## Background
We build floor-care robots for a large appliance maker, which reopens the price every year. For its next range it wants a round robot vacuum mop for flats and houses, where people want the floor done while they are out, in the dark, and under furniture.

## Goals
- Vacuum hard floors and short carpet with 3,000 Pa of suction; mop hard floors without wetting carpet.
- Hold 300 ml and 0.2 kg of dust.
- Turn round in a gap of 400 mm and pass under furniture 115 mm high.
- Fetch dirt from at least 40 mm beyond its own body.
- Travel at 0.25 m/s or more and cross thresholds of 20 mm.
- Map rooms in the dark, stop at stairs, and feel an obstacle at 5 N or less.
- Run for 80 minutes at rated power.
- Let the user empty the dust, clear hair and change the mop pads without tools.

## Constraints
- 300,000 a year. Price aim: 110 euros ex works, without the dock.
- Mass at most 5.5 kg.
- 14.4 V battery to IEC 62133-2; 45 W rated power.
- The dock's electrical side is fixed: two sprung contacts 99 mm apart and 66 mm above the floor, 20 V and 1 A, with a 38 kHz infrared beam on the centre line. The dock wets and washes the pads, so the robot carries no water. Its tray will follow the robot's shape.
- Dust, hair and damp floors must not harm the electronics.
- The maker has presses, moulding, casting, forging, machining, sheet metal, tube work, rubber and board assembly in house or nearby, and buys motors, sensors, cells and standard parts from catalogue suppliers.

The designer's answer:

## What the rooms ask of it
I plan for 4.8 kg, or 47 N. If carpet resists with a tenth of the weight, the wheels must push with 4.7 N. A threshold is harder, because the wheels must lift the robot. A collision at 0.3 m/s brings 0.2 J into the bumper. Damp comes from below, so the main boards and most wiring go high and drives low.

## Turning in 400 mm
The body is 362 mm across, and the wheel axle runs through its centre, so it turns within its own circle, but for 8 mm of the mop pads. An axle 60 mm further back would free the middle for a larger bin, but the nose would then sweep a radius of 181 + 60 = 241 mm, and 482 mm does not fit the gap.

The rest follows from front to back: caster, battery, main brush, bin, then mops with the fan between and above them. The bin stands right behind the brush, which keeps the dirt's way short, and lifts out from above. A bin drawn out at the rear would need the mops' and fan's place.

For mapping, a ceiling camera would save the turret but fails in the dark. A bought lidar sits above the battery. Its turret rises from the cover's 80 mm to 103.5 mm, which the furniture limit allows.

## Wheels that follow the floor
Each wheel hangs on an arm that swings 27 degrees, which lets the axle drop about 29 mm. A 16 N spring pulls 39.8 mm above the pivot, and the axle lies 60 mm behind it: 16 × 39.8 / 60 = 10.6 N at the tyre, plus the module's own weight. With that weight, two such forces come to about half of the 47 N, so on a flat floor the arms should rest on their upper stops.

The price decides the motors. Brushed 370-size motors with plain spur gears replace brushless hub drives. Three stages give 4 × 4.17 × 3.67 = 61:1. At 80 rpm and 0.15 N m a wheel delivers 1.3 W from a 3 W motor, and the pair pushes with 2 × 0.15 / 0.035 = 8.6 N. At the peak of 0.6 N m the last mesh carries 0.6 / 0.0176 = 34 N, about 31 MPa in the acetal pinion's teeth (5.5 mm face, module 0.8, form factor 0.25). The last wheel is die-cast zinc in one piece with its axle and runs in a 6800 bearing.

The side brushes use the same first two stages, then 12:32. With the main brush's drive, pinion, first gear, second gear and output gear serve 16 places from four designs.

## Getting dirt to the bin
Two side brushes reach 80 mm from axes 153.7 mm off centre, so they sweep 53 mm beyond the body. They need 0.03 N m at 150 rpm, 0.5 W each from 2 W motors.

The main brush is 39 mm in diameter and turns at 1,200 rpm. With 0.06 N m it takes 7.5 W from a 10 W motor, through 9.5:1. A rigidly mounted brush would jam on thick carpet or lose contact in joints. This one floats about a hinge 42 mm behind it, rises 4.4 mm and drops 5.1 mm. A rubber bellows carries the air across the moving gap.

The air passes the bin, a mesh and a pleated filter, then a plenum and a bought 25 W fan on rubber grommets. It leaves through the vent on the right.

## Two spinning pads
A fixed cloth pressed down with 6 N could drag with up to 6 N, which leaves the wheels 2.6 N of their 8.6 N. Two discs that turn against each other scrub faster than the robot drives and cancel each other's torque. They can also turn in the dock to be washed.

Each pad gets 3 N from a spring and about 1 N of its own weight. At a friction of 1 and a mean radius of 46 mm that needs 0.18 N m; the drive is rated 0.2 N m at 180 rpm. A two-start worm gives 20:1 in one stage and lets the motor lie flat, where spur gears need two stages. It loses about 40 per cent, so 3.8 W at the disc takes 6.3 W of a 10 W motor. Two 6801 bearings carry the hollow spindle, above a lip seal. The disc's steel stem hangs on a magnet, so a pull removes it.

## Feeling an obstacle
The bumper slides 4 mm and swings about one pin in a slot of the deck. Two sprung levers push it out and pass light barriers: a hit ahead moves both, a hit at one side moves one. A 3.3 N spring acts 17 mm from each pivot and gives 2.1 N at the tip; the two forward parts add up to 2.8 N.

The bumper's lower edge stands at 15 mm. A higher edge would clear higher thresholds, but would let lower obstacles reach the underside unfelt. I drew it low, and that misses the brief's thresholds.

## Materials for 300,000 a year
Shells, deck and chassis are moulded PC-ABS, with walls mostly 2.8 to 3 mm. Most walls have 0.6 degrees of draft. Where mould halves shut on each other along a height, the edges lean further, up to 3.5 degrees. Wells and posts of the chassis draw straight. Gear cases are glass-filled nylon, which keeps axle distances stiff. Windows over infrared sensors are polycarbonate with a dye that lets infrared through. Gaskets are die-cut and contacts stamped. Zinc is kept to the front bracket and the wheel gears, for the sake of mass.

## Power and leads
Eight 18650 cells hold 14.4 × 5.2 = 75 Wh, or 100 minutes at 45 W. Four cells would give 50. The pack is bought with its protection circuit, as the battery standard calls for tested packs.

The main board lies over the battery with sockets along its edges. Leads to the rear run high, between the wheel hoods and the wells. Those to the wheel arms and the brush head have slack loops. Skirts of the deck shut the boards off from the wheel hoods and the brush motor's shaft.

## Building and opening it
Wheel modules, brush head, mop drives, caster and bin are built apart. Floor sensors and caster go into the chassis first, then the drives from above, the air path, and the brush head from below. Front bracket, boards, rear wall, side panels and deck follow, then lidar, turret and bumper. Battery and bottom cover close it.

The user lifts off a magnetic cover to reach the bin, unclips the brush guard, and pulls off the mop discs. A side brush needs one screw. The battery lies behind eight screws, some of them above the mop discs, and the side brushes must come off first.

## Check against the brief
- **Suction, 3,000 Pa:** the fan's rating; at the floor to be tested. Missed while mopping at full load, as the other drives and 3.5 W for lidar, camera and vision processor then leave the fan at most 45 − 27 = 18 W of its 25 W, and less after motor losses. That needs thriftier drives, or the buyer's word on less suction while mopping, which isn't in yet. With the discs off, 16.5 W remain for 10.9 W at wheels and brushes; whether motor and gear losses fit in is to be worked out.
- **Dust, 300 ml and 0.2 kg:** estimated 375 ml up to the mesh; to be measured. The 0.2 kg adds 2 N to the handle's two 3 mm steel pins, about 1 MPa in bending; the door's catch is to be tested with it.
- **Dry carpets:** a carpet sensor is to keep the robot off with pads fitted. It sits 55 mm right of the centre line, but the pads reach 131 mm to each side, so carpet alongside can get wet: each pad needs a sensor ahead of its outer edge. The pads cannot lift, so carpet is vacuumed with the discs removed. To be tested; whether a separate run will do is still to be asked of the buyer.
- **400 mm gap, 115 mm height:** met, 362 mm over the body, 378 mm round the mop pads, and 103.5 mm high. The side brushes' soft arms sweep 381 mm, and their bristles bend.
- **Reach, 40 mm:** met, 53 mm. The pads stay 50 mm short of the body's side and leave a narrow strip between them.
- **Speed:** met, 0.29 m/s.
- **Threshold, 20 mm:** missed. The bumper clears just under 15 mm. Even there, if the wheels carry all but the 8 N on the pads, each needs about 19.5 N × 28.7 mm = 0.56 N m of its 0.6, so the climb needs a run-up or one wheel at a time; to be tested. For 20 mm, the bumper's edge and the slopes of its tongues, the chassis nose and the caster's skids must start above that height. The wheels also need stronger motors, for more than 22.5 N × 31.6 mm = 0.71 N m each at peak, as they can carry all of the remaining 45 N when the mop discs are off. The pinions' teeth and the tyres' grip on the edge are to be tested at that torque.
- **Dark, stairs:** lidar and six drop sensors; stopping distance to be tested.
- **Touch, 5 N:** 2.8 N from ahead before friction; side hits to be tested.
- **80 minutes at 45 W:** met by capacity, 100 minutes. All drives at full load and the electronics add up to 25 + 12.6 + 7.5 + 2.5 + 0.9 + 3.5 = 52 W before motor losses, so while mopping the controller must turn the fan down until the pack gives 45 W at most.
- **Care without tools:** met for bin, main brush and pads; missed for the side brushes, which need a screwdriver to come off. Their hubs must clip onto the square posts instead, and the clip's hold on carpet has to be tested.
- **Mass, 5.5 kg:** planned at 4.8 kg; to be weighed.
- **Battery standard:** to be tested on the bought pack.
- **Dock:** contacts at the given places; docking to be tested.
- **Dust and damp:** skirts and seals are in place; to be tested. The encoder boards sit bare in the wheel hoods, open to the floor, and need a coating or a cap.
- **Price:** not costed; the 110 euros stay open until the parts are priced. Brushed motors, shared gears and one-stage worm drives serve it.

One more weak spot: the bumper is no lifting handle, but people will lift the robot by it all the same, and 4.8 kg can fall on a foot. Four tongues under the chassis hold the bumper down. With a root of 0.6 mm, the robot's 47 N on one of them would bring over 100 MPa, so they are 1.7 mm thick there and 30 mm wide. I count on twice the weight for a jerk, all on one tongue: 94 N × 4.2 mm = 395 N mm, or 32 MPa with the screw's hole taken off. The 0.5 mm corner at the root raises that by about 1.4, to some 45 MPa, where PC-ABS yields at about 50, so it needs a larger radius. Each tongue has its own screw, so the strip between them is spared. The tongue pries at it with 94 × 10.1 / 2.9 = 327 N, which gives 7.5 MPa along the thread in the bumper and 18 MPa in the strip round the head. Lifting by the bumper, with a jerk, is to be tested before release.

The model that follows still has the low nose, the weak wheel motors and the screwed side brushes. All three hold up its release, as they fall short of the brief. So do the suction while mopping, the single carpet sensor, the bare encoder boards and the tight corners at the tongues' roots.

design.py (build123d, millimetres) builds the pieces and their assembly, and ends with product, the parts list, where each made piece names the folder of its shop programs. Its other words: bodies: what moves as one, the first standing still; joins: how the copies of a body hold; joints: a tree, each at 0 in the pose drawn; stops: copies that meet at the end of a range; couples: gears, screws, belts and cables; followers: pushed along until they touch; rolls: how it runs on the floor; springs: their two ends; cables: drawn only; order: each copy with the way it comes from, and how far; show: about six seconds of the product at work; along: threaded on before the wire is fixed; bends: pressed aside as the other moves; limbs: a latch, tab or flap that bends as part of its piece; yearly: how many are made in a year; spec: the ratings, loads, sizes and flows of such a product; drives: what moves each axis; tools: tool points with their payload. Part 1 of 5:

FILE: design.py
"""Round robot vacuum and mop. It faces -y; its left is +x."""

import math
from functools import cache

from build123d import *


# Moulding
DRAFT, SHUT_OFF = 0.6, 3.5  # of walls; of edges along which the mould's halves shut on each other
WALL, CHASSIS_WALL = 2.8, 3  # shells; chassis and deck
CORNER_R, ROOT_R = CHASSIS_WALL / 2, 0.8  # inside corners of chassis and plenum; roots of ribs and bosses
END_RELIEF = 2.5  # how far the tapered chamfer inside a shell's end runs along its wall
GATE_SINK = 0.5  # a flat or a pocket of this depth keeps a gate's stub off the next piece
SMALL_PILOT, SMALL_CLEAR, SMALL_BOSS, SMALL_HEAD = 1.75, 2.5, 5.2, 4.8  # for 2.2 tapping screws
PILOT, CLEAR, BOSS, HEAD = 2.3, 3.2, 6.4, 6.4  # for 2.9 tapping screws

# Body
BODY_R, HEIGHT = 181, 103.5
BELLY_Z, FLOOR_Z = 12, 14
FLOOR_TOP = FLOOR_Z + CHASSIS_WALL
CROWN = [(16, 80), (130, 78.7), (180, 74.3)]  # radius and height of the top cover
COVER_WALL, COVER_FRONT_R, COVER_REAR_R, NOTCH_Y = (2.5, 3), 167, 178.5, 11
DECK_Z, DECK_FLAT_R, DECK_REAR_R, DECK_STEP_R = 75.5, 130, 174, 153.2
DECK_UNDER = DECK_Z - CHASSIS_WALL
MAGNETS = [(43.5, -128, 73), (160, 17, 70.6), (57, 155, 70.2)]  # x, y and floor of the deck's dimples, on each side
KEEPER = (8, 0.8)  # steel disc under each magnet
PANEL_R, PANEL_Z, PANEL_END, RIM_Z = 180, 16, 33, 71.8
BAFFLE_X, BAFFLE_END = 169.8, -3.6  # the side panel runs on behind the bumper, to that bearing
REAR_R, REAR_Z = 177, 23
LEDGE_Z, LEDGE_TOP, LEDGE_R, EAVE_R = 65, 67.2, 164.2, 1.1  # flange inside the side panels and the rear wall
VENT_Y, VENT_Z, VENT_PITCH, VENT_H, VENTS = (100, 121.5), 28, 4.2, 2.2, 9
PORT_Y = (126, 148)
STRIP_X, STRIP_Z = 62, 61
CONTACT_ANGLE, CONTACT_Z, CONTACT_L, CONTACT_H, CONTACT_T = 16.3, 66, 18, 5, 0.4

# Bumper
BUMPER_R, BUMPER_LEAN, BUMPER_TOP, BUMPER_GAP, BUMPER_TRAVEL, BUMPER_SWING = 178.7, 1.1, 76.2, 4, 4, 1.4
BUMPER_Z, LIP_Z, REBATE_R, REBATE_Z = 15, 21, 179.3, 18.2
HOOK_R, HOOK_T, FLANGE_Z = DECK_STEP_R + BUMPER_TRAVEL, 1.8, 71
GUIDE_PIN, GUIDE_Y, GUIDE_W = 3.6, -HOOK_R - 2.4, 8  # the bumper slides in a slot of the deck by this pin, and swings about it
FRONT_WINDOW, FRONT_WINDOW_Z, PANE = (81, 41, 8), 45.5, (69, 30, 3)  # width, height, corner
PANE_GATE, PANE_PAD, RING_GATE = (32.5, FRONT_WINDOW_Z), 172.5, 90  # a pad on the pane's back, and how far ahead it ends; the bearing of the trim ring's gate
LENS_ZONE = 15  # polished rounds in the pane, before the two lenses
SIDE_WINDOW, SIDE_WINDOW_AT = (46, 20, 2.5), (-50, 46)
STRIP_SCREW_R, STRIP_SCREWS, STRIP_TONGUES = 176.2, (187, 210, 230, 250, 290, 310, 330, 353), (210, 230, 310, 330)  # each tongue has a screw of its own

# Turret and controls
TURRET = (0, -70)
CAP_R, CAP_Z, BAND_R, COLLAR_R, COLLAR_Z, OPENING_R = 41, 93.3, 36.5, 39.5, 82.3, 45.5
RING_R, RING_W, RING_T, MIC_HOLE, MIC_ANGLES = 30.5, 3.4, 1.1, 1.6, (30, 150, 270)
GUARD_X, GUARD_Y, GUARD_BULGE, TRAY_Z = 51, (-118, -11), (-44, -56), 69.8
GUARD_SCREWS = [(x, y) for x in (43, -43) for y in (-109, -24)]
LIDAR_SCREWS = [(x, TURRET[1] + y) for x in (29, -29) for y in (-35, 35)]
BUTTON, BUTTON_SIZE, BUTTON_Z, BUTTON_SEAT, DOT_PITCH = (0, -136), (18, 22, 8.5), 78.4, 70.5, 3.8
BUTTON_PLAY, BUTTON_TRAVEL = 0.3, 0.3  # free lift under the deck, and the key's stroke
SLIDER, SLIDER_SIZE, SLIDER_TRAVEL = (-73, -19), (26, 13), 2
RESET, USB_CAP = (-72, -38), (-67, -90)
DECK_FRONT_SCREWS = [(32, -130), (-32, -130)]
SEAM, FRONT_SEAM, BIN_SEAM_GAP = (0.8, 0.5), (52, -121.5), 4  # width and depth of the deck's seams; round the button, and round the bin's opening
TRAY_UNDER, TRAY_POSTS, TRAY_RIB = TRAY_Z - 2, [(41, -99), (-41, -99)], (-43, -15.5)  # the chassis carries the lidar's tray on these
MIC_SOCKET, PLUG_WINDOW = (21.5, -21.5), (16, 18)  # under a window in the tray

# Chassis
CHASSIS_FRONT_R, DISH_R, BELLY_R = 169, 164, 159.5
NOSE_RAMP, NOSE_ANGLES = (160, 15.8), (240, 300)  # the floor rises from that radius to that height, to ride up a threshold
INNER_WALLS, INNER_WALL_R, INNER_WALL_Z, FRONT_WALLS = [(9, 28), (65.5, 114.5), (152, 171)], 168.6, 54, [(238, 264), (276, 302)]  # stiffeners between the posts, by bearing
POST_Z, POST_D, POST_BORE = 57, 10.4, 7
DECK_POSTS = [(s * x, y) for s in (1, -1) for x, y in ((103, 62), (28, 164))]
PANEL_POSTS = [(166.5, 26), (148.3, 80)]
REAR_POSTS = [(70, 153), (-70, 153)]
ROOF_Z = 53
ROOF_TOP = ROOF_Z + CHASSIS_WALL
BAY_X, BAY_Y = 76, (-102.5, -63)
BATTERY, BATTERY_Z, BATTERY_SOCKET_Z = (135, 38, 38), 15, 41
HEAD_WELL_X, HEAD_WELL_Y = 91.8, (-60.6, 8.6)
SHAFT_X, SHAFT_Y, SHAFT_WALL, SHAFT_NOTCH_X = (32, 91.2), (-30, 8), 2, 37  # the brush motor rises into a shaft that the deck shuts
COVER_SCREWS = [(s * x, y) for s in (1, -1) for x, y in ((42, -113), (87, -75), (102, 12), (60, 138))]
CUP_Z = 17.4
CHASSIS_GATE, GATE_RELIEF = (0, 56), (10, 0.7)  # the sprue's place, and the pocket in the bottom cover that clears its stub
DROP_SENSORS = [(s * x, y, s * a) for s in (1, -1) for x, y, a in ((48, -146, 18), (161, -14, 90), (141, 64, 114))]
DROP_WINDOW = (22, 8)
CARPET_SENSOR, CARPET_D = (-55, -125), 12

# Dust bin
BIN_X, BIN_Y, BIN_Z, BIN_SEAM, BIN_WALL, BIN_CORNER = 84, (12.6, 77), (17.5, 75), 46, 2, 3
WELL_X, WELL_Y, WELL_Z, WELL_WALL = 85, (11.9, 79), 66.8, 3.3
CHAMFER_LEFT, CHAMFER_RIGHT = 28, 12
OPENING_X, OPENING_Y = 93, -2.4
HANDLE_X, HANDLE_PIVOT, HANDLE_Y, HANDLE_Z = (86, 91.5), (35, 71.3), (0, 11.5), (68.5, 74.5)
HANDLE_LIP, HANDLE_RESTS, HANDLE_SWING = (24, 5), (45, -45), 159
RECESS_X, RECESS_Y, RECESS_Z = 28, (27, 35), 62  # for the fingers, behind the handle
DOOR_X, DOOR_Y, DOOR_HINGE, DOOR_SWING = (-72, 54), 67.7, (58.5, 70.5), 148
CATCH_Y, CATCH_Z, CATCH_H, CATCH_W, LATCH_SWING = 57, 62, 1.1, 7, 5.5
INLET_X, INLET_H, INLET_ANGLE, INLET_DROP = (-44, 26), 15, 30, 4  # the inlet rises from the roller's axis
SLOPE_D, BIN_SLOPE_D = 53, 54.3  # the sloping walls of well and bin, along the inlet
BELLOWS_GROW, FLANGE_GROW, BELLOWS_WALL, NOSE_D = 3, 4.8, 1.2, (14, 24)  # growth over the bin's mouth; the nose's ends along the inlet
FOLDS, FOLD_DEPTH, FOLD_FLOOR, FOLD_RUN, FOLD_R = (28, 36, 44), 3.2, 1.5, 1, 0.5  # the bellows' folds along the inlet
FILTER_X, FILTER_Z = (-64, 46), (21, 61)

# Gears: module, pinion teeth, wheel teeth
STAGE_1, STAGE_2, WHEEL_STAGE, BRUSH_STAGE, BRUSH_FIRST = (0.5, 12, 48), (0.6, 12, 50), (0.8, 12, 44), (0.8, 12, 32), (0.6, 14, 50)
SHIFT, BACKLASH = 0.3, 0.09  # in modules
BOX_ROOM, BOX_FLOOR, BOX_WALL, GEAR_PIN = 11.4, 2.5, 1.8, 2
BOX_TOP = BOX_ROOM + BOX_FLOOR
GEAR_PIN_L, PIN_SLOT = 14, 0.4  # the slot's free length
GEAR_HUB, GEAR_END, THRUST_BOSS = 6, BOX_ROOM - 0.6, 3.4  # an idler runs against a boss of the cover; its gate lies beside that, clear of the cover
PIN_SEAT = (GEAR_PIN_L - BOX_ROOM) / 2
MOTOR_370 = dict(d=24.4, length=30.8, shaft=2, boss=6.4, screw=3, holes=17)
MOTOR_385 = dict(d=27.7, length=37.8, shaft=2.3, boss=10, screw=2.5, holes=16)
MOTOR_TAP = 4.2

# Drive wheels
WHEEL_X, WHEEL_R, WHEEL_W, RIM_R, TREAD_BLOCKS = 124, 35, 18, 30, 18
ARM_X, ARM_RISE, ARM_DROP, ARM_PIVOT, PIVOT_D = 137, 9, 27, (-60, 22), 5
HOOD_X, HOOD_BULGE_X, HOOD_Y, HOOD_BULGE_Y, HOOD_Z, HOOD_WALL = (110, 155), 95.2, (-74, 42), -26, 66.3, 2.2
HOOD_SCREWS, HOOD_EAR_Z = [(101, -78.5), (119, 46.5), (146, 46.5)], 23
SPRING_X, SPRING_Z, SPRING_Y, SPRING_D, SPRING_WIRE = 141.5, 61.8, (-54, 26), 6.5, 0.8
HOOK_BAR_H, HOOK_NOTCH = 4, 3  # the hood's bar fits inside the spring's hook, which passes over it in a notch
HORN_REACH, HORN_R = 87, 3
HOOD_NOTCH_X = 105.5  # where the leads enter over the hood
WHEEL_SWITCH, SWITCH_SIZE = (120, -55), (5.8, 12.8)

# Caster
CASTER, CASTER_TRAIL, CASTER_R, CASTER_W = (0, -140), 6, 11, 19
FORK_R, FORK_Z, CASTER_WELL_R, CASTER_WELL_Z, STEM_D, STEM_BOSS_Z = 22.4, 28.2, 23.4, 29, 5, 41

# Side brushes
SIDE_BRUSH, SIDE_REACH, SIDE_ARM, SIDE_SPREAD = (120, -96), 80, 37, 113
SIDE_POSE = (-42, 210)  # where each brush's bisector points
SIDE_BOX_ANGLE, SIDE_POST, POST_CORNER = 38.5, 6, 0.8

# Main brush
ROLLER, ROLLER_X, ROLLER_R, CORE_R = (-30, 19.5), (-84, 68.5), 19.5, 9
HOUSING_X, TUNNEL_R, HOUSING_WALL, HOUSING_Z = (-90, 73.5), 20.8, 2, 6.5
FLOAT_PIVOT, FLOAT_ARMS, FLOAT_RANGE, STUB_D = (12, 19.5), (-70, 58), (-6, 7), 5
FLOAT_ARM_H = 7.2
BRUSH_BOX_ANGLE, BRUSH_EAR, VANE_TWIST = 58, 25, 50
LATCH_X, LATCH_W, GUARD_Z = (-56, 40), 11.6, 4.2
RAMP_Y, RAMP_X = (-46, -59), 90  # the guard rises to the belly before roller and gear case

# Mops
MOP, PAD_R, PAD_T, DISC_R = (66, 105), 65, 5, 61
WORM_MODULE, WORM_STARTS, WORM_WHEEL, WORM_D, WORM_L, WORM_Z, MOP_BOX_ANGLE = 0.8, 2, 40, 9.6, 14, 33, 38
MOP_CASE_Z, SPINDLE_D, SPINDLE_Z, HEXAGON, MOP_FLOAT = (FLOOR_TOP, 49), 12, (13.5, 45.5), 7, (-2, 3)
MOP_BEARING_Z, MOP_STEM_Z, MOP_MOTOR_X, PLATE_T = (22, 39), (4, 28), 17.5, 1
MOP_SCREWS = [(-23, 0), (23, -4), (8, 40.4)]

# Fan
FAN, FAN_R, FAN_Z = (0, 125), 37, (47, 66)
PLENUM_X, PLENUM_Y, PLENUM_Z, PLENUM_FOOT = 41, 157, 45, FLOOR_TOP + 1
PLENUM_FACE = (FILTER_X[0] - 3, FILTER_X[1] + 3)  # takes the whole of the filter's gasket
FAN_SCREWS, PLENUM_SCREWS = [(34, 94), (34, 151), (-34, 151)], [(x, y) for y in (141, 89) for x in (45.5, -45.5)]
DUCT_X, DUCT_Y, DUCT_Z, DUCT_WALL = -41, (90, 112), (49.6, 64.6), 1.5

# Front bracket
BRACKET_Z, BRACKET_SCREWS, WING_SCREWS = 38, [(14, -128), (-14, -128)], [(89, -91), (-89, -91)]
BRACKET_TOP = BRACKET_Z + 2.2
CAMERA_Y, CAMERA_Z, CAMERA_SCREWS, LENS_X = (-166, -153), 49.5, [(22, -149), (-22, -149)], 17
LEVER_TURN, LEVER_RANGE = 27, (-1, 9)  # each lever, with its spring and interrupter, is turned so far from the nose
LEVER_PIVOT, LEVER_TIP_X, LEVER_Z, LEVER_SPRING_X, LEVER_SPRING_Y = (38, -158), 67, 44, 55, (-156.5, -141)
INTERRUPTER, FLAG_OVERLAP, FLAG_ARM, LEVER_STOP_Y = (43.5, -141), 0.7, 2.6, -148

# Boards
BOARD_T = 1.6
BOARD_TOP = POST_Z + BOARD_T
MAIN_OUTLINE = [(-62, -147), (62, -147), (62, -114), (84, -114), (84, -83), (64, -83), (64, -61), (-46, -61), (-46, 7), (-84, 7), (-84, -114), (-62, -114)]
MAIN_SCREWS = [(71, -97), (-71, -97), (-52, 1)]
BATTERY_HOLE, BATTERY_HOLE_SIZE = (70.2, -75), (10, 13)  # in the bay's roof; it passes the lead's three-way Micro-Fit plug with its latch
AI_X, AI_Y = (-40, 26), (-46, 6)
AI_SCREWS = [(x, y) for x in (-36, 22) for y in (-42, 2)]
PROCESSOR, PROCESSOR_SIZE = (-3, -13), 15
MIC_BOARD_R, MIC_BOARD_Z = 37, 99.3
SOCKETS = {  # the mouth of each socket, and the bearing that it faces
    "battery": (64, -75, 0), "charge": (-84, -6, 180), "fan": (-84, -30.5, 180), "brush": (27.5, -61, 90), "lidar": (-1, -61, 90), "link": (11, -61, 90),
    "left wheel": (84, -94.5, 0), "right wheel": (-84, -94.5, 180), "left side": (84, -108, 0), "right side": (-84, -108, 180), "left mop": (37.5, -61, 90), "right mop": (-84, -42.5, 180),
    "left drop": (48, -61, 90), "right drop": (-84, -63, 180), "left front": (55.5, -147, 270), "right front": (-55.5, -147, 270), "left bump": (45, -147, 270), "right bump": (-45, -147, 270),
    "carpet": (-62, -134, 180), "wall": (-84, -79, 180), "dock": (-84, -52.5, 180),
    "vision": (11, -46, 270), "camera": (-15, -46, 270), "speaker": (26, -35, 0)}
MIC_LEAD_R, MIC_PLUG_R = 33.9, 18  # the lead runs down behind the lidar's head, from a socket that lies flat over it
SPEAKER, RECEIVER = (79, 112), (0, 172.5)
BOARD_RESTS = [(-70, -30), (-78, 0), (0, -68), (0, -100), (50, -68), (-70, -68)]


# ---------------------------------------------------------------- sketches and features

CUT, COMMON = Mode.SUBTRACT, Mode.INTERSECT
FRONT = Plane.XZ  # sketch in x and z, drawn toward -y
SIDE = Plane.YZ  # sketch in y and z, drawn toward +x
INLET = Plane((0, *ROLLER), x_dir=(-1, 0, 0), z_dir=(0, math.cos(math.radians(INLET_ANGLE)), math.sin(math.radians(INLET_ANGLE))))


def polar(r, angle, centre=(0, 0)):
    return (centre[0] + r * math.cos(math.radians(angle)), centre[1] + r * math.sin(math.radians(angle)))


def turned(point, angle, centre=(0, 0)):
    x, y = point[0] - centre[0], point[1] - centre[1]
    return polar(math.hypot(x, y), math.degrees(math.atan2(y, x)) + angle, centre)


def both(points):
    """The points on the left, then their mirror images."""
    return [(s * p[0], *p[1:]) for s in (1, -1) for p in points]


def lean(height, angle=DRAFT):
    return height * math.tan(math.radians(angle))


def disc(d, *centres):
    with BuildSketch() as sketch:
        with Locations(*(centres or [(0, 0)])):
            Circle(d / 2)
    return sketch.sketch


def pad(width, height, corner=0, *centres):
    """Rectangles about their centres; a third coordinate turns one."""
    with BuildSketch() as sketch:
        with Locations(*[Pos(c[0], c[1]) * Rot(0, 0, c[2] if len(c) > 2 else 0) for c in centres or [(0, 0)]]):
            RectangleRounded(width, height, corner) if corner else Rectangle(width, height)
    return sketch.sketch


def field(xs, ys, corner=0, grow=0):
    return pad(abs(xs[1] - xs[0]) + 2 * grow, abs(ys[1] - ys[0]) + 2 * grow, corner, (sum(xs) / 2, sum(ys) / 2))


def outline(*points, corner=0):
    """A polygon; a third coordinate, or corner, rounds a vertex."""
    if sum(a[0] * b[1] - b[0] * a[1] for a, b in zip(points, points[1:] + points[:1])) < 0:
        points = points[::-1]
    with BuildSketch() as sketch:
        Polygon(*[p[:2] for p in points], align=None)
        for p in points:
            if radius := (p[2] if len(p) > 2 else corner):
                fillet(sketch.vertices().sort_by_distance((p[0], p[1], 0))[0], radius)
    return sketch.sketch


def rounded(shape, radius, *corners):
    with BuildSketch() as sketch:
        add(shape)
        fillet([sketch.vertices().sort_by_distance((*c, 0))[0] for c in corners], radius)
    return sketch.sketch


def bar(a, b, width):
    """A strip from a to b with round ends."""
    with BuildSketch() as sketch:
        with Locations(((a[0] + b[0]) / 2, (a[1] + b[1]) / 2)):
            SlotCenterToCenter(math.dist(a, b), width, rotation=math.degrees(math.atan2(b[1] - a[1], b[0] - a[0])))
    return sketch.sketch


def hexagon(flats):
    with BuildSketch() as sketch:
        RegularPolygon(flats / 2, 6, major_radius=False)
    return sketch.sketch


def sector(r0, r1, a0, a1):
    wedge = outline((0, 0), *[polar(2 * r1, a0 + (a1 - a0) * k / 4) for k in range(5)])
    return (disc(2 * r1) - disc(2 * r0) if r0 else disc(2 * r1)) & wedge


def union(shapes):
    first, *rest = shapes
    return first + rest if rest else first


def prisms(sketch, start, end, draft=DRAFT, on=Plane.XY, radius=0):
    """The sketch at start, drawn to end; its sides lean in by draft on the way, and radius rounds the end's edges."""
    solids, way = [], Vector(0, 0, math.copysign(1, end - start))
    for face in sketch.faces():
        solid = Solid.extrude(Pos(0, 0, start) * face, (0, 0, end - start))
        if draft:
            sides = [f for f in solid.faces() if abs(f.normal_at().Z) < 0.5]
            solid = solid.draft(sides, Plane((0, 0, start), z_dir=way), draft)
        if radius:
            solid = solid.fillet(radius, solid.faces().sort_by(Axis((0, 0, 0), way))[-1].edges())
        solids.append(solid.moved(on.location))
    return solids


def draw(sketch, start, end, draft=DRAFT, on=Plane.XY, mode=Mode.ADD, radius=0):
    """A drafted extrusion."""
    add(prisms(sketch, start, end, draft, on, radius), mode=mode)


def cut(sketch, mouth, floor, draft=DRAFT, on=Plane.XY, radius=0):
    """A drafted pocket."""
    draw(sketch, mouth, floor, draft, on, CUT, radius)


def core_out(sketch, mouth, floor, radius, on=Plane.XY):
    """Drafted pockets, rounded in all their corners."""
    for pocket in prisms(sketch, mouth, floor):
        add(pocket.fillet(radius, pocket.edges() - at_height(pocket.edges(), mouth)).moved(on.location), mode=CUT)


def inside_corners(builder):
    """The edges at which two faces of the piece meet in a sharp inside corner."""
    corners = ShapeList()
    for solid in builder.solids():
        sides = {}
        for face in solid.faces():
            for edge in face.edges():
                sides.setdefault(edge, []).append(face.normal_at(edge @ 0.5))
        corners.extend(edge for edge, (a, *b) in sides.items() if b and a.dot(b[0]) < 0.8 and solid.is_inside(edge @ 0.5 + (a - b[0]) * 0.02))
    return corners


def at_height(edges, z):
    return edges.filter_by(lambda edge: all(abs((edge @ t).Z - z) < 0.01 for t in (0, 0.5, 1)))


def drill(d, centres, mouth, floor, on=Plane.XY):
    """Plain holes."""
    draw(disc(d, *centres), mouth, floor, 0, on, CUT)


def lathed(profile, centres=((0, 0),), angles=(0, 360), on=Plane.XY):
    """Solids of revolution from a profile in radius and height."""
    face = (outline(*profile) if isinstance(profile, list) else profile).faces()[0]
    solid = Solid.revolve(Plane.XZ * face, angles[1] - angles[0], Axis.Z).rotate(Axis.Z, angles[0])
    return [solid.moved(on.location * Pos(*c[:2])) for c in centres]


def spin(profile, centres=((0, 0),), angles=(0, 360), on=Plane.XY, mode=Mode.ADD):
    add(lathed(profile, centres, angles, on), mode=mode)


def screw_bosses(centres, root, top, depth, d=BOSS, pilot=PILOT):
    """Bosses from root to top, with a pilot hole and its lead-in."""
    way = math.copysign(1, top - root)
    draw(disc(d, *centres), top, root, -DRAFT)
    spin([(0, top), (pilot / 2 + 0.3, top), (pilot / 2 + 0.03, top - 0.4 * way), (pilot / 2 + 0.03 - lean(depth), top - depth * way), (0, top - depth * way)], centres, mode=CUT)


def slope(d, side):
    """All that lies beyond (side 1) or before (side -1) a plane across the inlet."""
    return prisms(pad(400, 400), d, d + side * 200, 0, INLET)


def handed(part):
    """The piece for the other side."""
    with BuildPart() as other:
        add(mirror(part, Plane.YZ, mode=Mode.PRIVATE))
    return other.part


def radial(angle):
    """A sketch plane that faces outward at that bearing."""
    return Plane((0, 0, 0), x_dir=(*polar(1, angle + 90), 0), z_dir=(*polar(1, angle), 0))


# ---------------------------------------------------------------- covers and shells


def crown_shell(edge, middle):
    """The section of the top cover's dome; its hidden side is conical, and its wall thins toward the edge."""
    centre, shoulder, rim = CROWN
    with BuildSketch() as section:
        with BuildLine():
            dome = TangentArc(centre, shoulder, tangent=(1, 0))
            skirt = TangentArc(shoulder, rim, tangent=dome % 1)
            under = [(p.X, p.Y - t) for p, t in ((skirt @ 1, edge), (skirt @ 0.45, edge), (skirt @ 0, middle), (dome @ 0.5, middle), (dome @ 0, middle))]
            Polyline(rim, *under, (0, centre[1] - middle), (0, centre[1]), centre)
        make_face()
    return section.sketch


def notched_plan(front_r, rear_r, y):
    """A disc whose rear half is larger, with a slanted shoulder on each side."""
    reach = 2 * BODY_R
    behind = outline((-reach, y + reach - rear_r), (-rear_r + 30, y - 30), (rear_r - 30, y - 30), (reach, y + reach - rear_r), (0, 2 * reach))
    plan = disc(2 * front_r) + (disc(2 * rear_r) & behind)
    return rounded(rounded(plan, 6, *both([(rear_r, y)])), 12, *both([(front_r, y + front_r - rear_r)]))


def make_top_cover():
    with BuildPart() as cover:
        spin(crown_shell(*COVER_WALL), angles=(90, 450))
        draw(notched_plan(COVER_FRONT_R, COVER_REAR_R, NOTCH_Y), 70, 82, 0, mode=COMMON)
        rim = cover.faces().filter_by(lambda f: abs(f.normal_at().Z) < 0.01)
        fillet([f.edges().filter_by(lambda e: abs((e % 0.5).Z) < 0.9).sort_by(Axis.Z)[-1] for f in rim], 1.1)
        spin([(0, 70), (OPENING_R, 70), (OPENING_R, 78.4), (OPENING_R + 2.1, 80.5), (0, 80.5)], [TURRET], mode=CUT)
        cut(pad(BUTTON_SIZE[0] + 0.8, BUTTON_SIZE[1] + 0.8, BUTTON_SIZE[2] + 0.4, BUTTON), 82, 70, 0)
        for x, y, floor in both(MAGNETS):  # magnet bosses
            mouth = floor + KEEPER[1]
            spin([(0, mouth), (4.6, mouth), (4.8, mouth + 4), (0, mouth + 4)], [(x, y)])
            drill(6.1, [(x, y)], mouth, mouth + 2)
    return cover.part


def make_keeper():
    return ring(KEEPER[0], 0, KEEPER[1])


def guard_plan(grow=0):
    plan = field((-GUARD_X, GUARD_X), GUARD_Y, 8 + grow, grow) + disc(38 + 2 * grow, GUARD_BULGE)
    return rounded(plan, 6 - grow, (-GUARD_X, GUARD_BULGE[1] + 18), (-GUARD_X, GUARD_BULGE[1] - 18))


def bin_plan(x, front, back, corner=0):
    """The bin seen from above, with its two cut rear corners."""
    return outline((-x, front), (x, front), (x, back - CHAMFER_LEFT), (x - CHAMFER_LEFT, back), (CHAMFER_RIGHT - x, back), (-x, back - CHAMFER_RIGHT), corner=corner)


def bin_opening(grow=0):
    return bin_plan(WELL_X + 1 + grow, OPENING_Y - grow, WELL_Y[1] + 1 + grow, 5 + grow) + field((-OPENING_X, OPENING_X), (OPENING_Y, BIN_SEAM), 6 + grow, grow)


CHANNEL_Z = (66.4, 68.6)  # under and inside the channel in which the bumper's hook runs


def shaft_plan(grow=0):
    return field(SHAFT_X, SHAFT_Y, 2 + grow, grow)


def bin_seam(grow):
    x, front, back = OPENING_X + grow, OPENING_Y - grow, WELL_Y[1] + 1 + grow
    return outline((-x, front), (x, front), (x, back - CHAMFER_LEFT - 6), (x - CHAMFER_LEFT - 6, back), (-x, back), corner=4 + grow)


def make_deck():
    step_top, edge_top, (foot, channel_z) = 74.2, 71.9, CHANNEL_Z
    rim_r = HOOK_R + HOOK_T + BUMPER_TRAVEL + 0.35  # the bumper's hook has its travel on both sides
    skirt = hood_plan(0.5) - hood_plan(HOOD_WALL + 0.3) - pad(9, 8, 0, (HOOD_NOTCH_X, HOOD_Y[0]))
    with BuildPart() as deck:
        spin([(0, DECK_Z), (DECK_FLAT_R, DECK_Z), (DECK_STEP_R - 0.1, step_top), (DECK_STEP_R, channel_z), (rim_r, channel_z), (rim_r + 0.03, FLANGE_Z - 0.1), (rim_r + 2.4, FLANGE_Z - 0.1),
              (rim_r + 2.5, foot), (DECK_STEP_R - 2.3, foot), (DECK_STEP_R - 2.4, step_top - CHASSIS_WALL), (DECK_FLAT_R, DECK_UNDER), (0, DECK_UNDER)], angles=(180, 360))
        spin([(0, DECK_Z), (DECK_FLAT_R, DECK_Z), (DECK_STEP_R - 0.1, step_top), (DECK_REAR_R - 0.1, edge_top), (DECK_REAR_R, LEDGE_TOP), (DECK_REAR_R - 2, LEDGE_TOP),
              (DECK_REAR_R - 2.1, edge_top - CHASSIS_WALL), (DECK_STEP_R - 2.4, step_top - CHASSIS_WALL), (DECK_FLAT_R, DECK_UNDER), (0, DECK_UNDER)], angles=(0, 180))
        draw(pad(13, 2, 0, *both([(DECK_STEP_R + 3.5, 1)])), edge_top + 0.6, foot, 0)  # end walls of the bumper's channel
        draw(union([outline((s * 160.4, 0), (s * 165, 0), (s * 173, 9), (s * 171.5, 11.6)) for s in (1, -1)]), edge_top - 0.4, LEDGE_TOP, 0)  # skirts at the shoulders
        slot = field((-GUIDE_PIN / 2 - 0.15, GUIDE_PIN / 2 + 0.15), (GUIDE_Y - GUIDE_PIN / 2 - 0.05, GUIDE_Y + BUMPER_TRAVEL + GUIDE_PIN / 2 + 0.2), GUIDE_PIN / 2 - 0.1)
        draw(field((-GUIDE_W / 2, GUIDE_W / 2), (-rim_r - 1, 1 - DECK_STEP_R)) - slot, channel_z, FLANGE_Z - 0.1, 0)  # guide for the bumper's pin
        cut(union([outline((s * 163.5, -0.5), (s * 180, -0.5), (s * 180, NOTCH_Y + 5)) for s in (1, -1)]), 76, 60)
        # skirts on the wheel hoods and on the brush motor's shaft shut the floor's dirt out from the boards
        with BuildPart():
            draw(skirt + mirror(skirt, Plane.YZ, mode=Mode.PRIVATE), DECK_UNDER + 0.1, foot)
            spin([(DECK_STEP_R - 1, foot), (BODY_R, foot), (BODY_R, DECK_Z), (DECK_STEP_R - 1, DECK_Z)], angles=(180, 360), mode=CUT)
        draw(shaft_plan(SHAFT_WALL) - shaft_plan(), DECK_UNDER + 0.1, WELL_Z)
        # lidar tray
        draw(guard_plan(2.4), DECK_UNDER + 0.1, TRAY_UNDER)
        cut(guard_plan(0.4), DECK_Z, TRAY_Z)
        drill(77, [TURRET], DECK_Z, 60)
        drill(29, [GUARD_BULGE], DECK_Z, 60)
        cut(pad(*PLUG_WINDOW, 2, MIC_SOCKET), TRAY_Z, 60, 0)
        draw(disc(SMALL_BOSS, *GUARD_SCREWS, *LIDAR_SCREWS), TRAY_Z - 1, TRAY_Z - 5.4)
        drill(SMALL_PILOT, GUARD_SCREWS + LIDAR_SCREWS, TRAY_Z, 60)
        # bin opening: its rim stands on the well's wall, and it has a floor under the handle
        draw(bin_opening(2), DECK_UNDER + 0.1, WELL_Z)
        cut(bin_opening(), DECK_Z, HANDLE_Z[0] - 0.2)
        cut(bin_plan(WELL_X + 1, WELL_Y[0] - 0.5, WELL_Y[1] + 1, 5) + pad(13, 4.6, 0.5, *[(x, WELL_Y[0] - 0.4) for x in HANDLE_RESTS]), DECK_Z, 60)
        # seams
        with BuildPart(mode=CUT):
            front = field((-FRONT_SEAM[0], FRONT_SEAM[0]), (-BODY_R, FRONT_SEAM[1]), 4, SEAM[0] / 2) - field((-FRONT_SEAM[0], FRONT_SEAM[0]), (-BODY_R, FRONT_SEAM[1]), 4 - SEAM[0], -SEAM[0] / 2)
            draw(front + (bin_seam(BIN_SEAM_GAP + SEAM[0]) - bin_seam(BIN_SEAM_GAP)), channel_z, DECK_Z + 1, 0)
            spin([(0, DECK_Z - SEAM[1]), (DECK_FLAT_R, DECK_Z - SEAM[1]), (DECK_STEP_R + 1, step_top - SEAM[1]), (DECK_STEP_R + 1, DECK_Z + 1), (0, DECK_Z + 1)], mode=COMMON)
        draw(pad(BUTTON_SIZE[0] + 5, BUTTON_SIZE[1] + 4, BUTTON_SIZE[2] + 2, BUTTON), DECK_UNDER + 0.1, BUTTON_SEAT + BUTTON_PLAY)
        cut(pad(BUTTON_SIZE[0] + 0.7, BUTTON_SIZE[1] + 0.7, BUTTON_SIZE[2] + 0.35, BUTTON), DECK_Z, 60)
        cut(pad(SLIDER_SIZE[0] + SLIDER_TRAVEL + 0.6, SLIDER_SIZE[1] + 0.6, 2.5, SLIDER), DECK_Z, 60, 0)
        spin([(0, 60), (1.5, 60), (1.5, DECK_Z - 1), (5, DECK_Z), (0, DECK_Z)], [RESET], mode=CUT)
        cut(pad(17, 31, 7.5, USB_CAP) - pad(15, 29, 6.5, USB_CAP), DECK_Z, DECK_Z - 0.6, 0)
        # dimples for the cover's magnets
        for x, y, floor in both(MAGNETS):
            spin([(0, floor - 2), (6.6, floor - 2), (8.2, floor + 0.9), (0, floor + 0.9)], [(x, y)])
            seat = [(4.8, floor), (4.85, floor + 1.6)] if y < 0 else [(5.2, floor)]  # the front pair locates the cover
            spin([(0, floor), *seat, (8.4, floor + 5), (0, floor + 5)], [(x, y)], mode=CUT)
        # screws from above at the front, bosses for screws from below at the rear
        draw(disc(HEAD + 3, *DECK_FRONT_SCREWS), DECK_UNDER + 0.1, BOARD_TOP)
        cut(disc(HEAD + 0.3, *DECK_FRONT_SCREWS), DECK_Z, BOARD_TOP + 1.6)
        drill(CLEAR, DECK_FRONT_SCREWS, DECK_Z, POST_Z)
        screw_bosses(DECK_POSTS[0::2], DECK_UNDER + 0.5, POST_Z, 16.4)
        screw_bosses(DECK_POSTS[1::2], edge_top - 0.6, POST_Z, 13)
    return deck.part


def bumper_r(z):
    """The radius of the bumper's face."""
    return BUMPER_R - lean(z - LIP_Z, BUMPER_LEAN)


def bumper_skin(inner, outer):
    """A layer of the bumper's wall, measured outward from its face."""
    return [(bumper_r(z) + d, z) for z, d in ((20, inner), (20, outer), (70, outer), (70, inner))]


def bumper_hollow(depth):
    """All that lies inside a layer of the bumper's wall, measured outward from its face."""
    return lathed([(0, -10), (bumper_r(-10) + depth, -10), (bumper_r(100) + depth, 100), (0, 100)])


def front_window(size, grow=0):
    return pad(size[0] + 2 * grow, size[1] + 2 * grow, size[2] + grow, (0, FRONT_WINDOW_Z))


def side_window(grow=0):
    return pad(SIDE_WINDOW[0] + 2 * grow, SIDE_WINDOW[1] + 2 * grow, SIDE_WINDOW[2] + grow, SIDE_WINDOW_AT)


def end_reliefs(low, high, along):
    """Tapered chamfers inside both ends of a shell, which let the mould's parting lean there.

    low, high: the ends of the parting on the left end face. along: the way from there along the wall."""
    inward, way = Vector(-low[0], -low[1]).normalized() * END_RELIEF, Vector(along).normalized() * END_RELIEF
    corners = [(way + inward) * -0.2, (way + inward) * 1.2, inward * 1.2 - way * 0.2]
    wedge = ConvexPolyhedron([Vector(end) + corner * size for end, size in ((low, 1), (high, 0.15)) for corner in corners], mode=Mode.PRIVATE).solid()
    return [wedge, wedge.mirror(Plane.YZ)]


BUMPER_EAVE = (bumper_r(BUMPER_TOP - WALL) - WALL, BUMPER_TOP - WALL)  # the inner top corner of its wall
BUMPER_GUSSET = [(171.8, FLANGE_Z), (174.2, BUMPER_TOP - WALL)]  # the slope from its flange up to there
BUMPER_PARTING = [(BUMPER_EAVE[0] + lean(BUMPER_EAVE[1] - REBATE_Z, SHUT_OFF), REBATE_Z), BUMPER_EAVE]


def make_bumper():
    shoulder = bumper_r(BUMPER_TOP)
    profile = [(BODY_R, BUMPER_Z), (BODY_R - 0.1, LIP_Z - 0.4, 1.4), (BUMPER_R, LIP_Z), (shoulder, BUMPER_TOP, 1.6), (shoulder - 4.4, BUMPER_TOP, 3), (171.9, FLANGE_Z + 2, 2),
               (HOOK_R - 0.06, FLANGE_Z + 2), (HOOK_R, FLANGE_Z - 2), (HOOK_R + HOOK_T, FLANGE_Z - 2), (HOOK_R + HOOK_T + 0.04, FLANGE_Z), *BUMPER_GUSSET,
               BUMPER_EAVE, (bumper_r(REBATE_Z) - WALL, REBATE_Z), (REBATE_R, REBATE_Z), (REBATE_R + 0.05, BUMPER_Z)]
    ports = [polar(STRIP_SCREW_R, a) for a in STRIP_SCREWS]
    with BuildPart() as bumper:
        spin(profile, angles=(180, 360))
        draw(field((-200, 200), (-200, -BUMPER_GAP)), BUMPER_Z, BUMPER_TOP + 1, mode=COMMON)
        add(end_reliefs(*[(r - 0.1, -BUMPER_GAP - lean(z - BUMPER_Z), z) for r, z in BUMPER_PARTING], (0, -1)), mode=CUT)
        cut(pad(GUIDE_W + 1, 3 * HOOK_T, 0, (0, -HOOK_R - HOOK_T / 2)), FLANGE_Z - 2, FLANGE_Z, 0)
        draw(disc(GUIDE_PIN, (0, GUIDE_Y)), FLANGE_Z, FLANGE_Z - 2, 0)
        draw(pad(2.5, 4, 0, *[(*polar(STRIP_SCREW_R - 0.75, a), a) for a in STRIP_SCREWS]), REBATE_Z, BUMPER_TOP - 2, -DRAFT)  # ribs for the strip's screws
        drill(SMALL_PILOT, ports, REBATE_Z, REBATE_Z + 9)
        cut(front_window(FRONT_WINDOW, 0.2), BODY_R, 165, DRAFT, FRONT)
        for s in (1, -1):
            cut(side_window(0.25), s * BODY_R, s * 155, DRAFT, SIDE)
    return bumper.part


def make_bumper_strip():
    ports = [polar(STRIP_SCREW_R, a) for a in STRIP_SCREWS]
    inner, outer, tip = CHASSIS_FRONT_R + BUMPER_TRAVEL + 0.2, REBATE_R - 0.15, BELLY_R + BUMPER_TRAVEL + 0.5
    with BuildPart() as strip:
        draw(sector(inner, outer, STRIP_SCREWS[0] - 1.5, STRIP_SCREWS[-1] + 1.5), BUMPER_Z, REBATE_Z)
        draw(field((-BODY_R, BODY_R), (GATE_SINK - outer, 0)), BUMPER_Z, REBATE_Z, mode=COMMON)  # flat for the gate
        for a in STRIP_TONGUES:  # they reach under the chassis, and slope toward a threshold
            spin([(tip, BELLY_Z + 0.8), (tip + 2, BELLY_Z), (inner + 1, BELLY_Z), (outer - 1, BUMPER_Z), (inner, BUMPER_Z), (inner - 0.03, FLOOR_Z - 0.3, 0.5), (tip, FLOOR_Z - 0.3)], angles=(a - 5, a + 5))  # thick at the root, as people lift the robot by its bumper
        drill(SMALL_HEAD - 0.3, ports, BELLY_Z, BUMPER_Z + 1.8)
        drill(SMALL_CLEAR, ports, BUMPER_Z, REBATE_Z)
    return strip.part


def glazing(opening, flange, on, start):
    """A pane flush with the bumper's face, with a flange that is bonded behind its wall."""
    with BuildPart() as pane:
        spin(bumper_skin(-WALL - 0.1, 0))
        draw(opening, start, BODY_R, DRAFT, on, COMMON)
    with BuildPart() as back:
        spin(bumper_skin(-WALL - 1.25, -WALL - 0.05))
        draw(flange, 150, BODY_R, 0, on, COMMON)
    return [pane.part, back.part]


def make_front_bezel():
    with BuildPart() as bezel:
        add(glazing(front_window(FRONT_WINDOW, -0.05), front_window(FRONT_WINDOW, 2), FRONT, 169))
        with BuildPart(mode=CUT):
            spin(bumper_skin(-2, 1))
            draw(front_window(PANE, 0.15), 165, BODY_R, 0, FRONT, COMMON)
        cut(pad(58, 22, 1, (0, FRONT_WINDOW_Z + 1.5)), 165, BODY_R, 0, FRONT)
        drill(3.6, [PANE_GATE], BODY_R, PANE_PAD - GATE_SINK, FRONT)  # clears the pane's gate
    return bezel.part


def make_front_pane():
    with BuildPart() as pane:
        spin(bumper_skin(-1.95, -0.5))
        draw(front_window(PANE), 165, BODY_R, 0, FRONT, COMMON)
        draw(disc(2.4, PANE_GATE), PANE_PAD + 1.4, PANE_PAD, 3, FRONT)
        with BuildPart(mode=CUT):
            spin(bumper_skin(-0.8, 0))
            draw(disc(LENS_ZONE, *both([(LENS_X, CAMERA_Z)])), 165, BODY_R, 0, FRONT, COMMON)
    return pane.part


@cache
def make_left_window():
    with BuildPart() as window:
        add(glazing(side_window(-0.05), side_window(1.8), SIDE, 158))
    return window.part


def make_right_window():
    return handed(make_left_window())


def panel_plan(r):
    """The side panel's face, with its shoulder and the baffle that runs on behind the bumper."""
    shift = PANEL_R - r
    reach = outline((150, -14), (BAFFLE_X - shift, -14), (BAFFLE_X - shift, 1 + shift * 0.4), (BAFFLE_X + 30 - shift, 31 + shift * 0.4), (200, 140), (120, 140))
    return rounded(disc(2 * r) & reach, 5 - shift, (r, NOTCH_Y))


PANEL_EAVE = PANEL_R - WALL - lean(LEDGE_Z - PANEL_Z)
PANEL_PARTING = [(PANEL_EAVE + lean(LEDGE_Z - z, SHUT_OFF - DRAFT / 2), z) for z in (PANEL_Z, LEDGE_Z - EAVE_R)]


@cache
def make_left_panel():
    setback = PANEL_R - BAFFLE_X
    with BuildPart() as panel:
        draw(panel_plan(PANEL_R), PANEL_Z, RIM_Z)
        draw(sector(LEDGE_R - 0.5, 190, BAFFLE_END, PANEL_END), PANEL_Z, RIM_Z, mode=COMMON)
        cut(panel_plan(PANEL_R - WALL), PANEL_Z, LEDGE_Z, radius=EAVE_R)
        cut(panel_plan(PANEL_R - WALL), RIM_Z, LEDGE_TOP)
        for end, way, inset in ((PANEL_END, -1, 0), (BAFFLE_END, 1, setback - 0.3)):
            add(end_reliefs(*[(*turned((r - inset - 0.1, way * lean(z - PANEL_Z)), end), z) for r, z in PANEL_PARTING], polar(1, end + way * 90))[0], mode=CUT)
        cut(field((150, 190), (-20, 0.8)), LEDGE_Z, RIM_Z, 0)
        cut(field((150, BAFFLE_X - WALL), (-20, 1.8)), PANEL_Z, LEDGE_Z)  # the baffle has no flange
        screw_bosses(PANEL_POSTS, LEDGE_Z + 0.5, POST_Z, 8.6)
    return panel.part


def make_right_panel():
    return handed(make_left_panel())


def rear_r(z):
    return REAR_R - lean(z - REAR_Z)


def rear_skin(inner, outer, low=REAR_Z):
    return [(rear_r(z) + d, z) for z, d in ((low, inner), (low, outer), (RIM_Z, outer), (RIM_Z, inner))]


def vent_slots():
    return pad(VENT_Y[1] - VENT_Y[0], VENT_H, 0.6, *[(sum(VENT_Y) / 2, VENT_Z + VENT_H / 2 + k * VENT_PITCH) for k in range(VENTS)])


def port_groove():
    """The seam of the blanked emptying port."""
    with BuildPart(mode=Mode.PRIVATE) as groove:
        spin(rear_skin(-0.6, 1))
        draw(field(PORT_Y, (VENT_Z, LEDGE_Z - 1), 3) - field(PORT_Y, (VENT_Z, LEDGE_Z - 1), 2, -1), 80, 140, 0, SIDE, COMMON)
        corner = (math.sqrt(REAR_R**2 - PORT_Y[1]**2), PORT_Y[1])
        draw(outline(polar(-5, 30, corner), polar(60, 30, corner), (150, 100), (90, 100)), REAR_Z, RIM_Z, mode=COMMON)  # its rear flank opens, so that no feather edge stands there
    return groove.part


def strip_face(grow=0):
    flare = lean(RIM_Z + 1 - STRIP_Z)
    return outline((-STRIP_X - grow, STRIP_Z, 3), (STRIP_X + grow, STRIP_Z, 3), (STRIP_X + grow + flare, RIM_Z + 1), (-STRIP_X - grow - flare, RIM_Z + 1))


def rear_sector():
    return prisms(sector(150, 190, PANEL_END + 0.1, 180 - PANEL_END - 0.1), REAR_Z, RIM_Z)[0]


REAR_EAVE = (rear_r(LEDGE_Z) - WALL, LEDGE_Z)
REAR_PARTING = [(REAR_EAVE[0] + lean(LEDGE_Z - z, SHUT_OFF - DRAFT / 2), z) for z in (REAR_Z, LEDGE_Z - EAVE_R)]


def make_rear_wall():
    with BuildPart() as wall:
        spin([(REAR_R, REAR_Z), (rear_r(RIM_Z), RIM_Z), (DECK_REAR_R + 0.35, RIM_Z), (DECK_REAR_R + 0.25, LEDGE_TOP), (LEDGE_R, LEDGE_TOP), (LEDGE_R, LEDGE_Z),
              (*REAR_EAVE, EAVE_R), (REAR_R - WALL, REAR_Z)], angles=(30, 150))
        add(rear_sector(), mode=COMMON)
        add(end_reliefs(*[(*turned((r - 0.1, lean(z - REAR_Z)), PANEL_END + 0.1), z) for r, z in REAR_PARTING], polar(1, PANEL_END + 90)), mode=CUT)
        spin([(REAR_R - 6, STRIP_Z - 2), (REAR_R - 2, STRIP_Z - 2), (REAR_R - 2, STRIP_Z), (REAR_R - 6, STRIP_Z)], angles=(70, 110))  # ledge behind the strip
        draw(strip_face(0.1), -140, -BODY_R, 0, FRONT, CUT)
        for s in (1, -1):
            cut(vent_slots(), s * 150, s * 120, DRAFT, SIDE)
        add(port_groove(), mode=CUT)
        screw_bosses(REAR_POSTS, LEDGE_Z + 0.5, POST_Z, 8.6)
    return wall.part


CONTACT_BEARINGS = (90 - CONTACT_ANGLE, 90 + CONTACT_ANGLE)


def make_rear_strip():
    with BuildPart() as strip:
        spin(rear_skin(-2.1, 0))
        draw(strip_face(), -140, -BODY_R, 0, FRONT, COMMON)
        cut(pad(CONTACT_L + 0.4, CONTACT_H + 0.06, 0, *[(polar(REAR_R - 1.5, a)[0], CONTACT_Z) for a in CONTACT_BEARINGS]), -140, -BODY_R, 0, FRONT)
    return strip.part


CONTACT_LEGS = (2.8, 6.5)


def make_charging_contact():
    """A channel whose long leg is the solder tag; its face lies at z = 0."""
    t, h = CONTACT_T, CONTACT_H / 2
    with BuildPart() as contact:
        section = outline((-h, CONTACT_LEGS[1]), (-h, 0, 2 * t), (h, 0, 2 * t), (h, CONTACT_LEGS[0]), (h - t, CONTACT_LEGS[0]), (h - t, t, t), (t - h, t, t), (t - h, CONTACT_LEGS[1]))
        draw(section, -CONTACT_L / 2, CONTACT_L / 2, 0, SIDE)
    return contact.part


# ---------------------------------------------------------------- turret and controls

BAND_Z, BAND_TOP, PLUG_Z = COLLAR_Z - 2.8, CAP_Z + 2.2, TRAY_Z + 3.9


def make_turret_guard():
    under = DECK_Z - 2.2
    with BuildPart() as guard:
        draw(guard_plan(), under, DECK_Z)
        spin([(0, under), (COLLAR_R + 2.5, under), (COLLAR_R + 2.5, DECK_Z), (COLLAR_R + 0.4, DECK_Z + 1.5, 2), (COLLAR_R, COLLAR_Z, 0.8), (0, COLLAR_Z)], [TURRET])
        spin([(0, under), (COLLAR_R - 1.4, under), (COLLAR_R - 2, BAND_Z - 2), (BAND_R - 2, BAND_Z - 2), (BAND_R - 2, BAND_Z), (BAND_R + 0.05, BAND_Z), (BAND_R + 0.1, COLLAR_Z), (0, COLLAR_Z)], [TURRET], mode=CUT)
        draw(disc(10.4, *GUARD_SCREWS), under, TRAY_Z)
        cut(disc(7.6, *GUARD_SCREWS), DECK_Z, PLUG_Z, 0)
        cut(disc(SMALL_HEAD + 0.6, *GUARD_SCREWS), PLUG_Z, TRAY_Z + 1.8, 0)
        drill(SMALL_CLEAR, GUARD_SCREWS, DECK_Z, TRAY_Z)
    return guard.part

def make_screw_plug():
    with BuildPart() as plug:
        spin([(0, 0), (3.5, 0), (3.95, 0.4), (3.95, 1.6), (0, 1.6)])
    return plug.part


def make_lidar_band():
    with BuildPart() as band:
        spin([(BAND_R - 1.9, BAND_Z), (BAND_R - 0.05, BAND_Z), (BAND_R + 0.1, CAP_Z + 0.2), (CAP_R - 2.15, CAP_Z + 0.2), (CAP_R - 2.15, BAND_TOP), (BAND_R - 1.7, BAND_TOP)])
        cut(field((CAP_R - 2.15 - GATE_SINK, CAP_R), (-10, 10)), CAP_Z, BAND_TOP, 0)  # flat for the gate
        draw(field((-6, 6), (BAND_R - 1, BAND_R + 1.9), 0.8), CAP_Z + 0.3, COLLAR_Z + 0.1)  # pillar that hides the microphone lead
        draw(pad(1.2, 2.4, 0, *both([(2.8, MIC_LEAD_R + 0.5)])), BAND_TOP, BAND_Z, 0.5)  # the lead is taped in between these ribs
        draw(disc(2.6, *[polar(MIC_BOARD_R - 0.6, a) for a in MIC_ANGLES]), BAND_TOP, MIC_BOARD_Z)  # posts that press the microphones onto their gaskets
    return band.part


def mic_points():
    return [polar(RING_R, a) for a in MIC_ANGLES]


def make_turret_cap():
    with BuildPart() as cap:
        spin([(CAP_R, CAP_Z), (CAP_R - 0.2, HEIGHT, 1), (0, HEIGHT), (0, HEIGHT - 2.2), (CAP_R - 3, HEIGHT - 2.2, 1), (CAP_R - 2.9, BAND_TOP), (CAP_R - 2.1, BAND_TOP), (CAP_R - 2.05, CAP_Z)])
        cut(disc(2 * RING_R + RING_W + 0.2) - disc(2 * RING_R - RING_W - 0.2), HEIGHT, HEIGHT - RING_T, 0)
        drill(RING_W - 0.4, [polar(RING_R, RING_GATE)], HEIGHT, HEIGHT - RING_T - GATE_SINK)  # clears the ring's gate
        drill(MIC_HOLE, mic_points(), HEIGHT, CAP_Z)
    return cap.part


def make_trim_ring():
    with BuildPart() as ring:
        draw(disc(2 * RING_R + RING_W) - disc(2 * RING_R - RING_W), 0, RING_T, 0)
        drill(MIC_HOLE, mic_points(), RING_T, 0)
    return ring.part


KEY_TOP = BOARD_TOP + 5


def make_button():
    width, length, corner = BUTTON_SIZE
    foot = BUTTON_SEAT - 1.4
    with BuildPart() as button:
        draw(pad(width, length, corner), foot, BUTTON_Z)
        fillet(button.faces().sort_by(Axis.Z)[-1].edges(), 0.5)
        draw(pad(width + 5, 8, 1), foot, BUTTON_SEAT, 0)
        cut(pad(width - 3, length - 3, corner - 1.5), foot, BUTTON_Z - 1.6)
        draw(disc(4.4), BUTTON_Z - 1.5, KEY_TOP)
        drill(1.6, [(0, k * DOT_PITCH) for k in (-1, 0, 1)], BUTTON_Z, KEY_TOP)
    return button.part


SWITCH_TOP, TOGGLE = BOARD_TOP + 3.5, (1.5, 2)  # the slide switch, and the width and height of its toggle


def make_power_slider():
    width, length = SLIDER_SIZE
    with BuildPart() as slider:
        draw(pad(width + 2 * SLIDER_TRAVEL + 2, length + 2.4, 2), DECK_UNDER - 1.8, DECK_UNDER - 0.2, 0)
        draw(pad(width, length, 2.5), DECK_UNDER - 0.2, DECK_Z - 0.8, 0)
        draw(pad(3, length - 0.6, 1), DECK_Z - 0.8, DECK_Z + 0.6, 5)
        draw(pad(4.2, 4.2, 0.8), DECK_UNDER - 1.8, SWITCH_TOP + 0.1)
        cut(pad(TOGGLE[0], TOGGLE[0]), SWITCH_TOP + 0.1, SWITCH_TOP + TOGGLE[1] + 2)
    return slider.part


# ---------------------------------------------------------------- chassis and bottom cover

SIDES = (1, -1)  # left, right


def centre_distance(stage):
    module, pinion, wheel = stage
    return module * (pinion + wheel) / 2


def chain(start, angle, *stages):
    """The axes of a straight gear train, from its output to its motor."""
    return [polar(sum(map(centre_distance, stages[:k])), angle, start) for k in range(len(stages) + 1)]


SIDE_AXES = chain((0, 0), 0, BRUSH_STAGE, STAGE_2, STAGE_1)
SIDE_EARS = [(-19.4, 0), (SIDE_AXES[-1][0] + 17.4, 0)]
SIDE_BOX_Z = FLOOR_TOP + BOX_FLOOR


def side_bearing(s):
    return 270 - s * (90 - SIDE_BOX_ANGLE)


def side_box(s):
    return Pos(s * SIDE_BRUSH[0], SIDE_BRUSH[1], SIDE_BOX_Z) * Rot(0, 0, side_bearing(s))


def mop_box(s):
    return Pos(s * MOP[0], MOP[1]) * Rot(0, 0, -s * MOP_BOX_ANGLE)


def seen(place, points):
    """Points of a sub-assembly, in the robot's plan."""
    return [tuple((place * Pos(*p)).position)[:2] for p in points]


def wheel_opening(s):
    inner, outer = WHEEL_X - WHEEL_W / 2 - 1.5, ARM_X + BOX_TOP + 1
    return outline(*[(s * x, y) for x, y in ((inner, -38), (ARM_X - 4, -38), (ARM_X - 4, -50), (outer, -50), (outer, 23.5), (ARM_X - 2, 23.5), (ARM_X - 2, 38), (inner, 38))], corner=1.5)


def inlet_window(grow=0):
    return field([-x for x in INLET_X], (-INLET_DROP - INLET_H / 2, INLET_H / 2 - INLET_DROP), 3 + grow, grow)


def inlet_core(sill, lintel, behind, margin=2.5):
    """What a mould's core takes of the inlet: its face crosses the sloping wall, from one side at the sill to the other at the lintel."""
    straight, reach = INLET_H / 2 - 3, INLET_H / 2 + margin
    section = [(-reach, behind), (-reach, sill), (-straight, sill), (straight, lintel), (reach, lintel), (reach, behind)]
    return prisms(outline(*[tuple(INLET.from_local_coords((0, up - INLET_DROP, d)))[1:] for up, d in section]), INLET_X[0] - margin - 0.5, INLET_X[1] + margin + 0.5, 0, SIDE)


def pivot_ribs():
    return [x + math.copysign(3.2, x) for x in FLOAT_ARMS]


DISH_RIM_R, DISH_ANGLES = REAR_R - WALL - 0.3, (4, 176)


def nose_ramp():
    (start, high), end = NOSE_RAMP, CHASSIS_FRONT_R + 1
    return lathed([(start, FLOOR_Z), (end + 0.2, FLOOR_Z), (end, FLOOR_Z + (high - FLOOR_Z) * (end - start) / (CHASSIS_FRONT_R - start))], angles=NOSE_ANGLES)
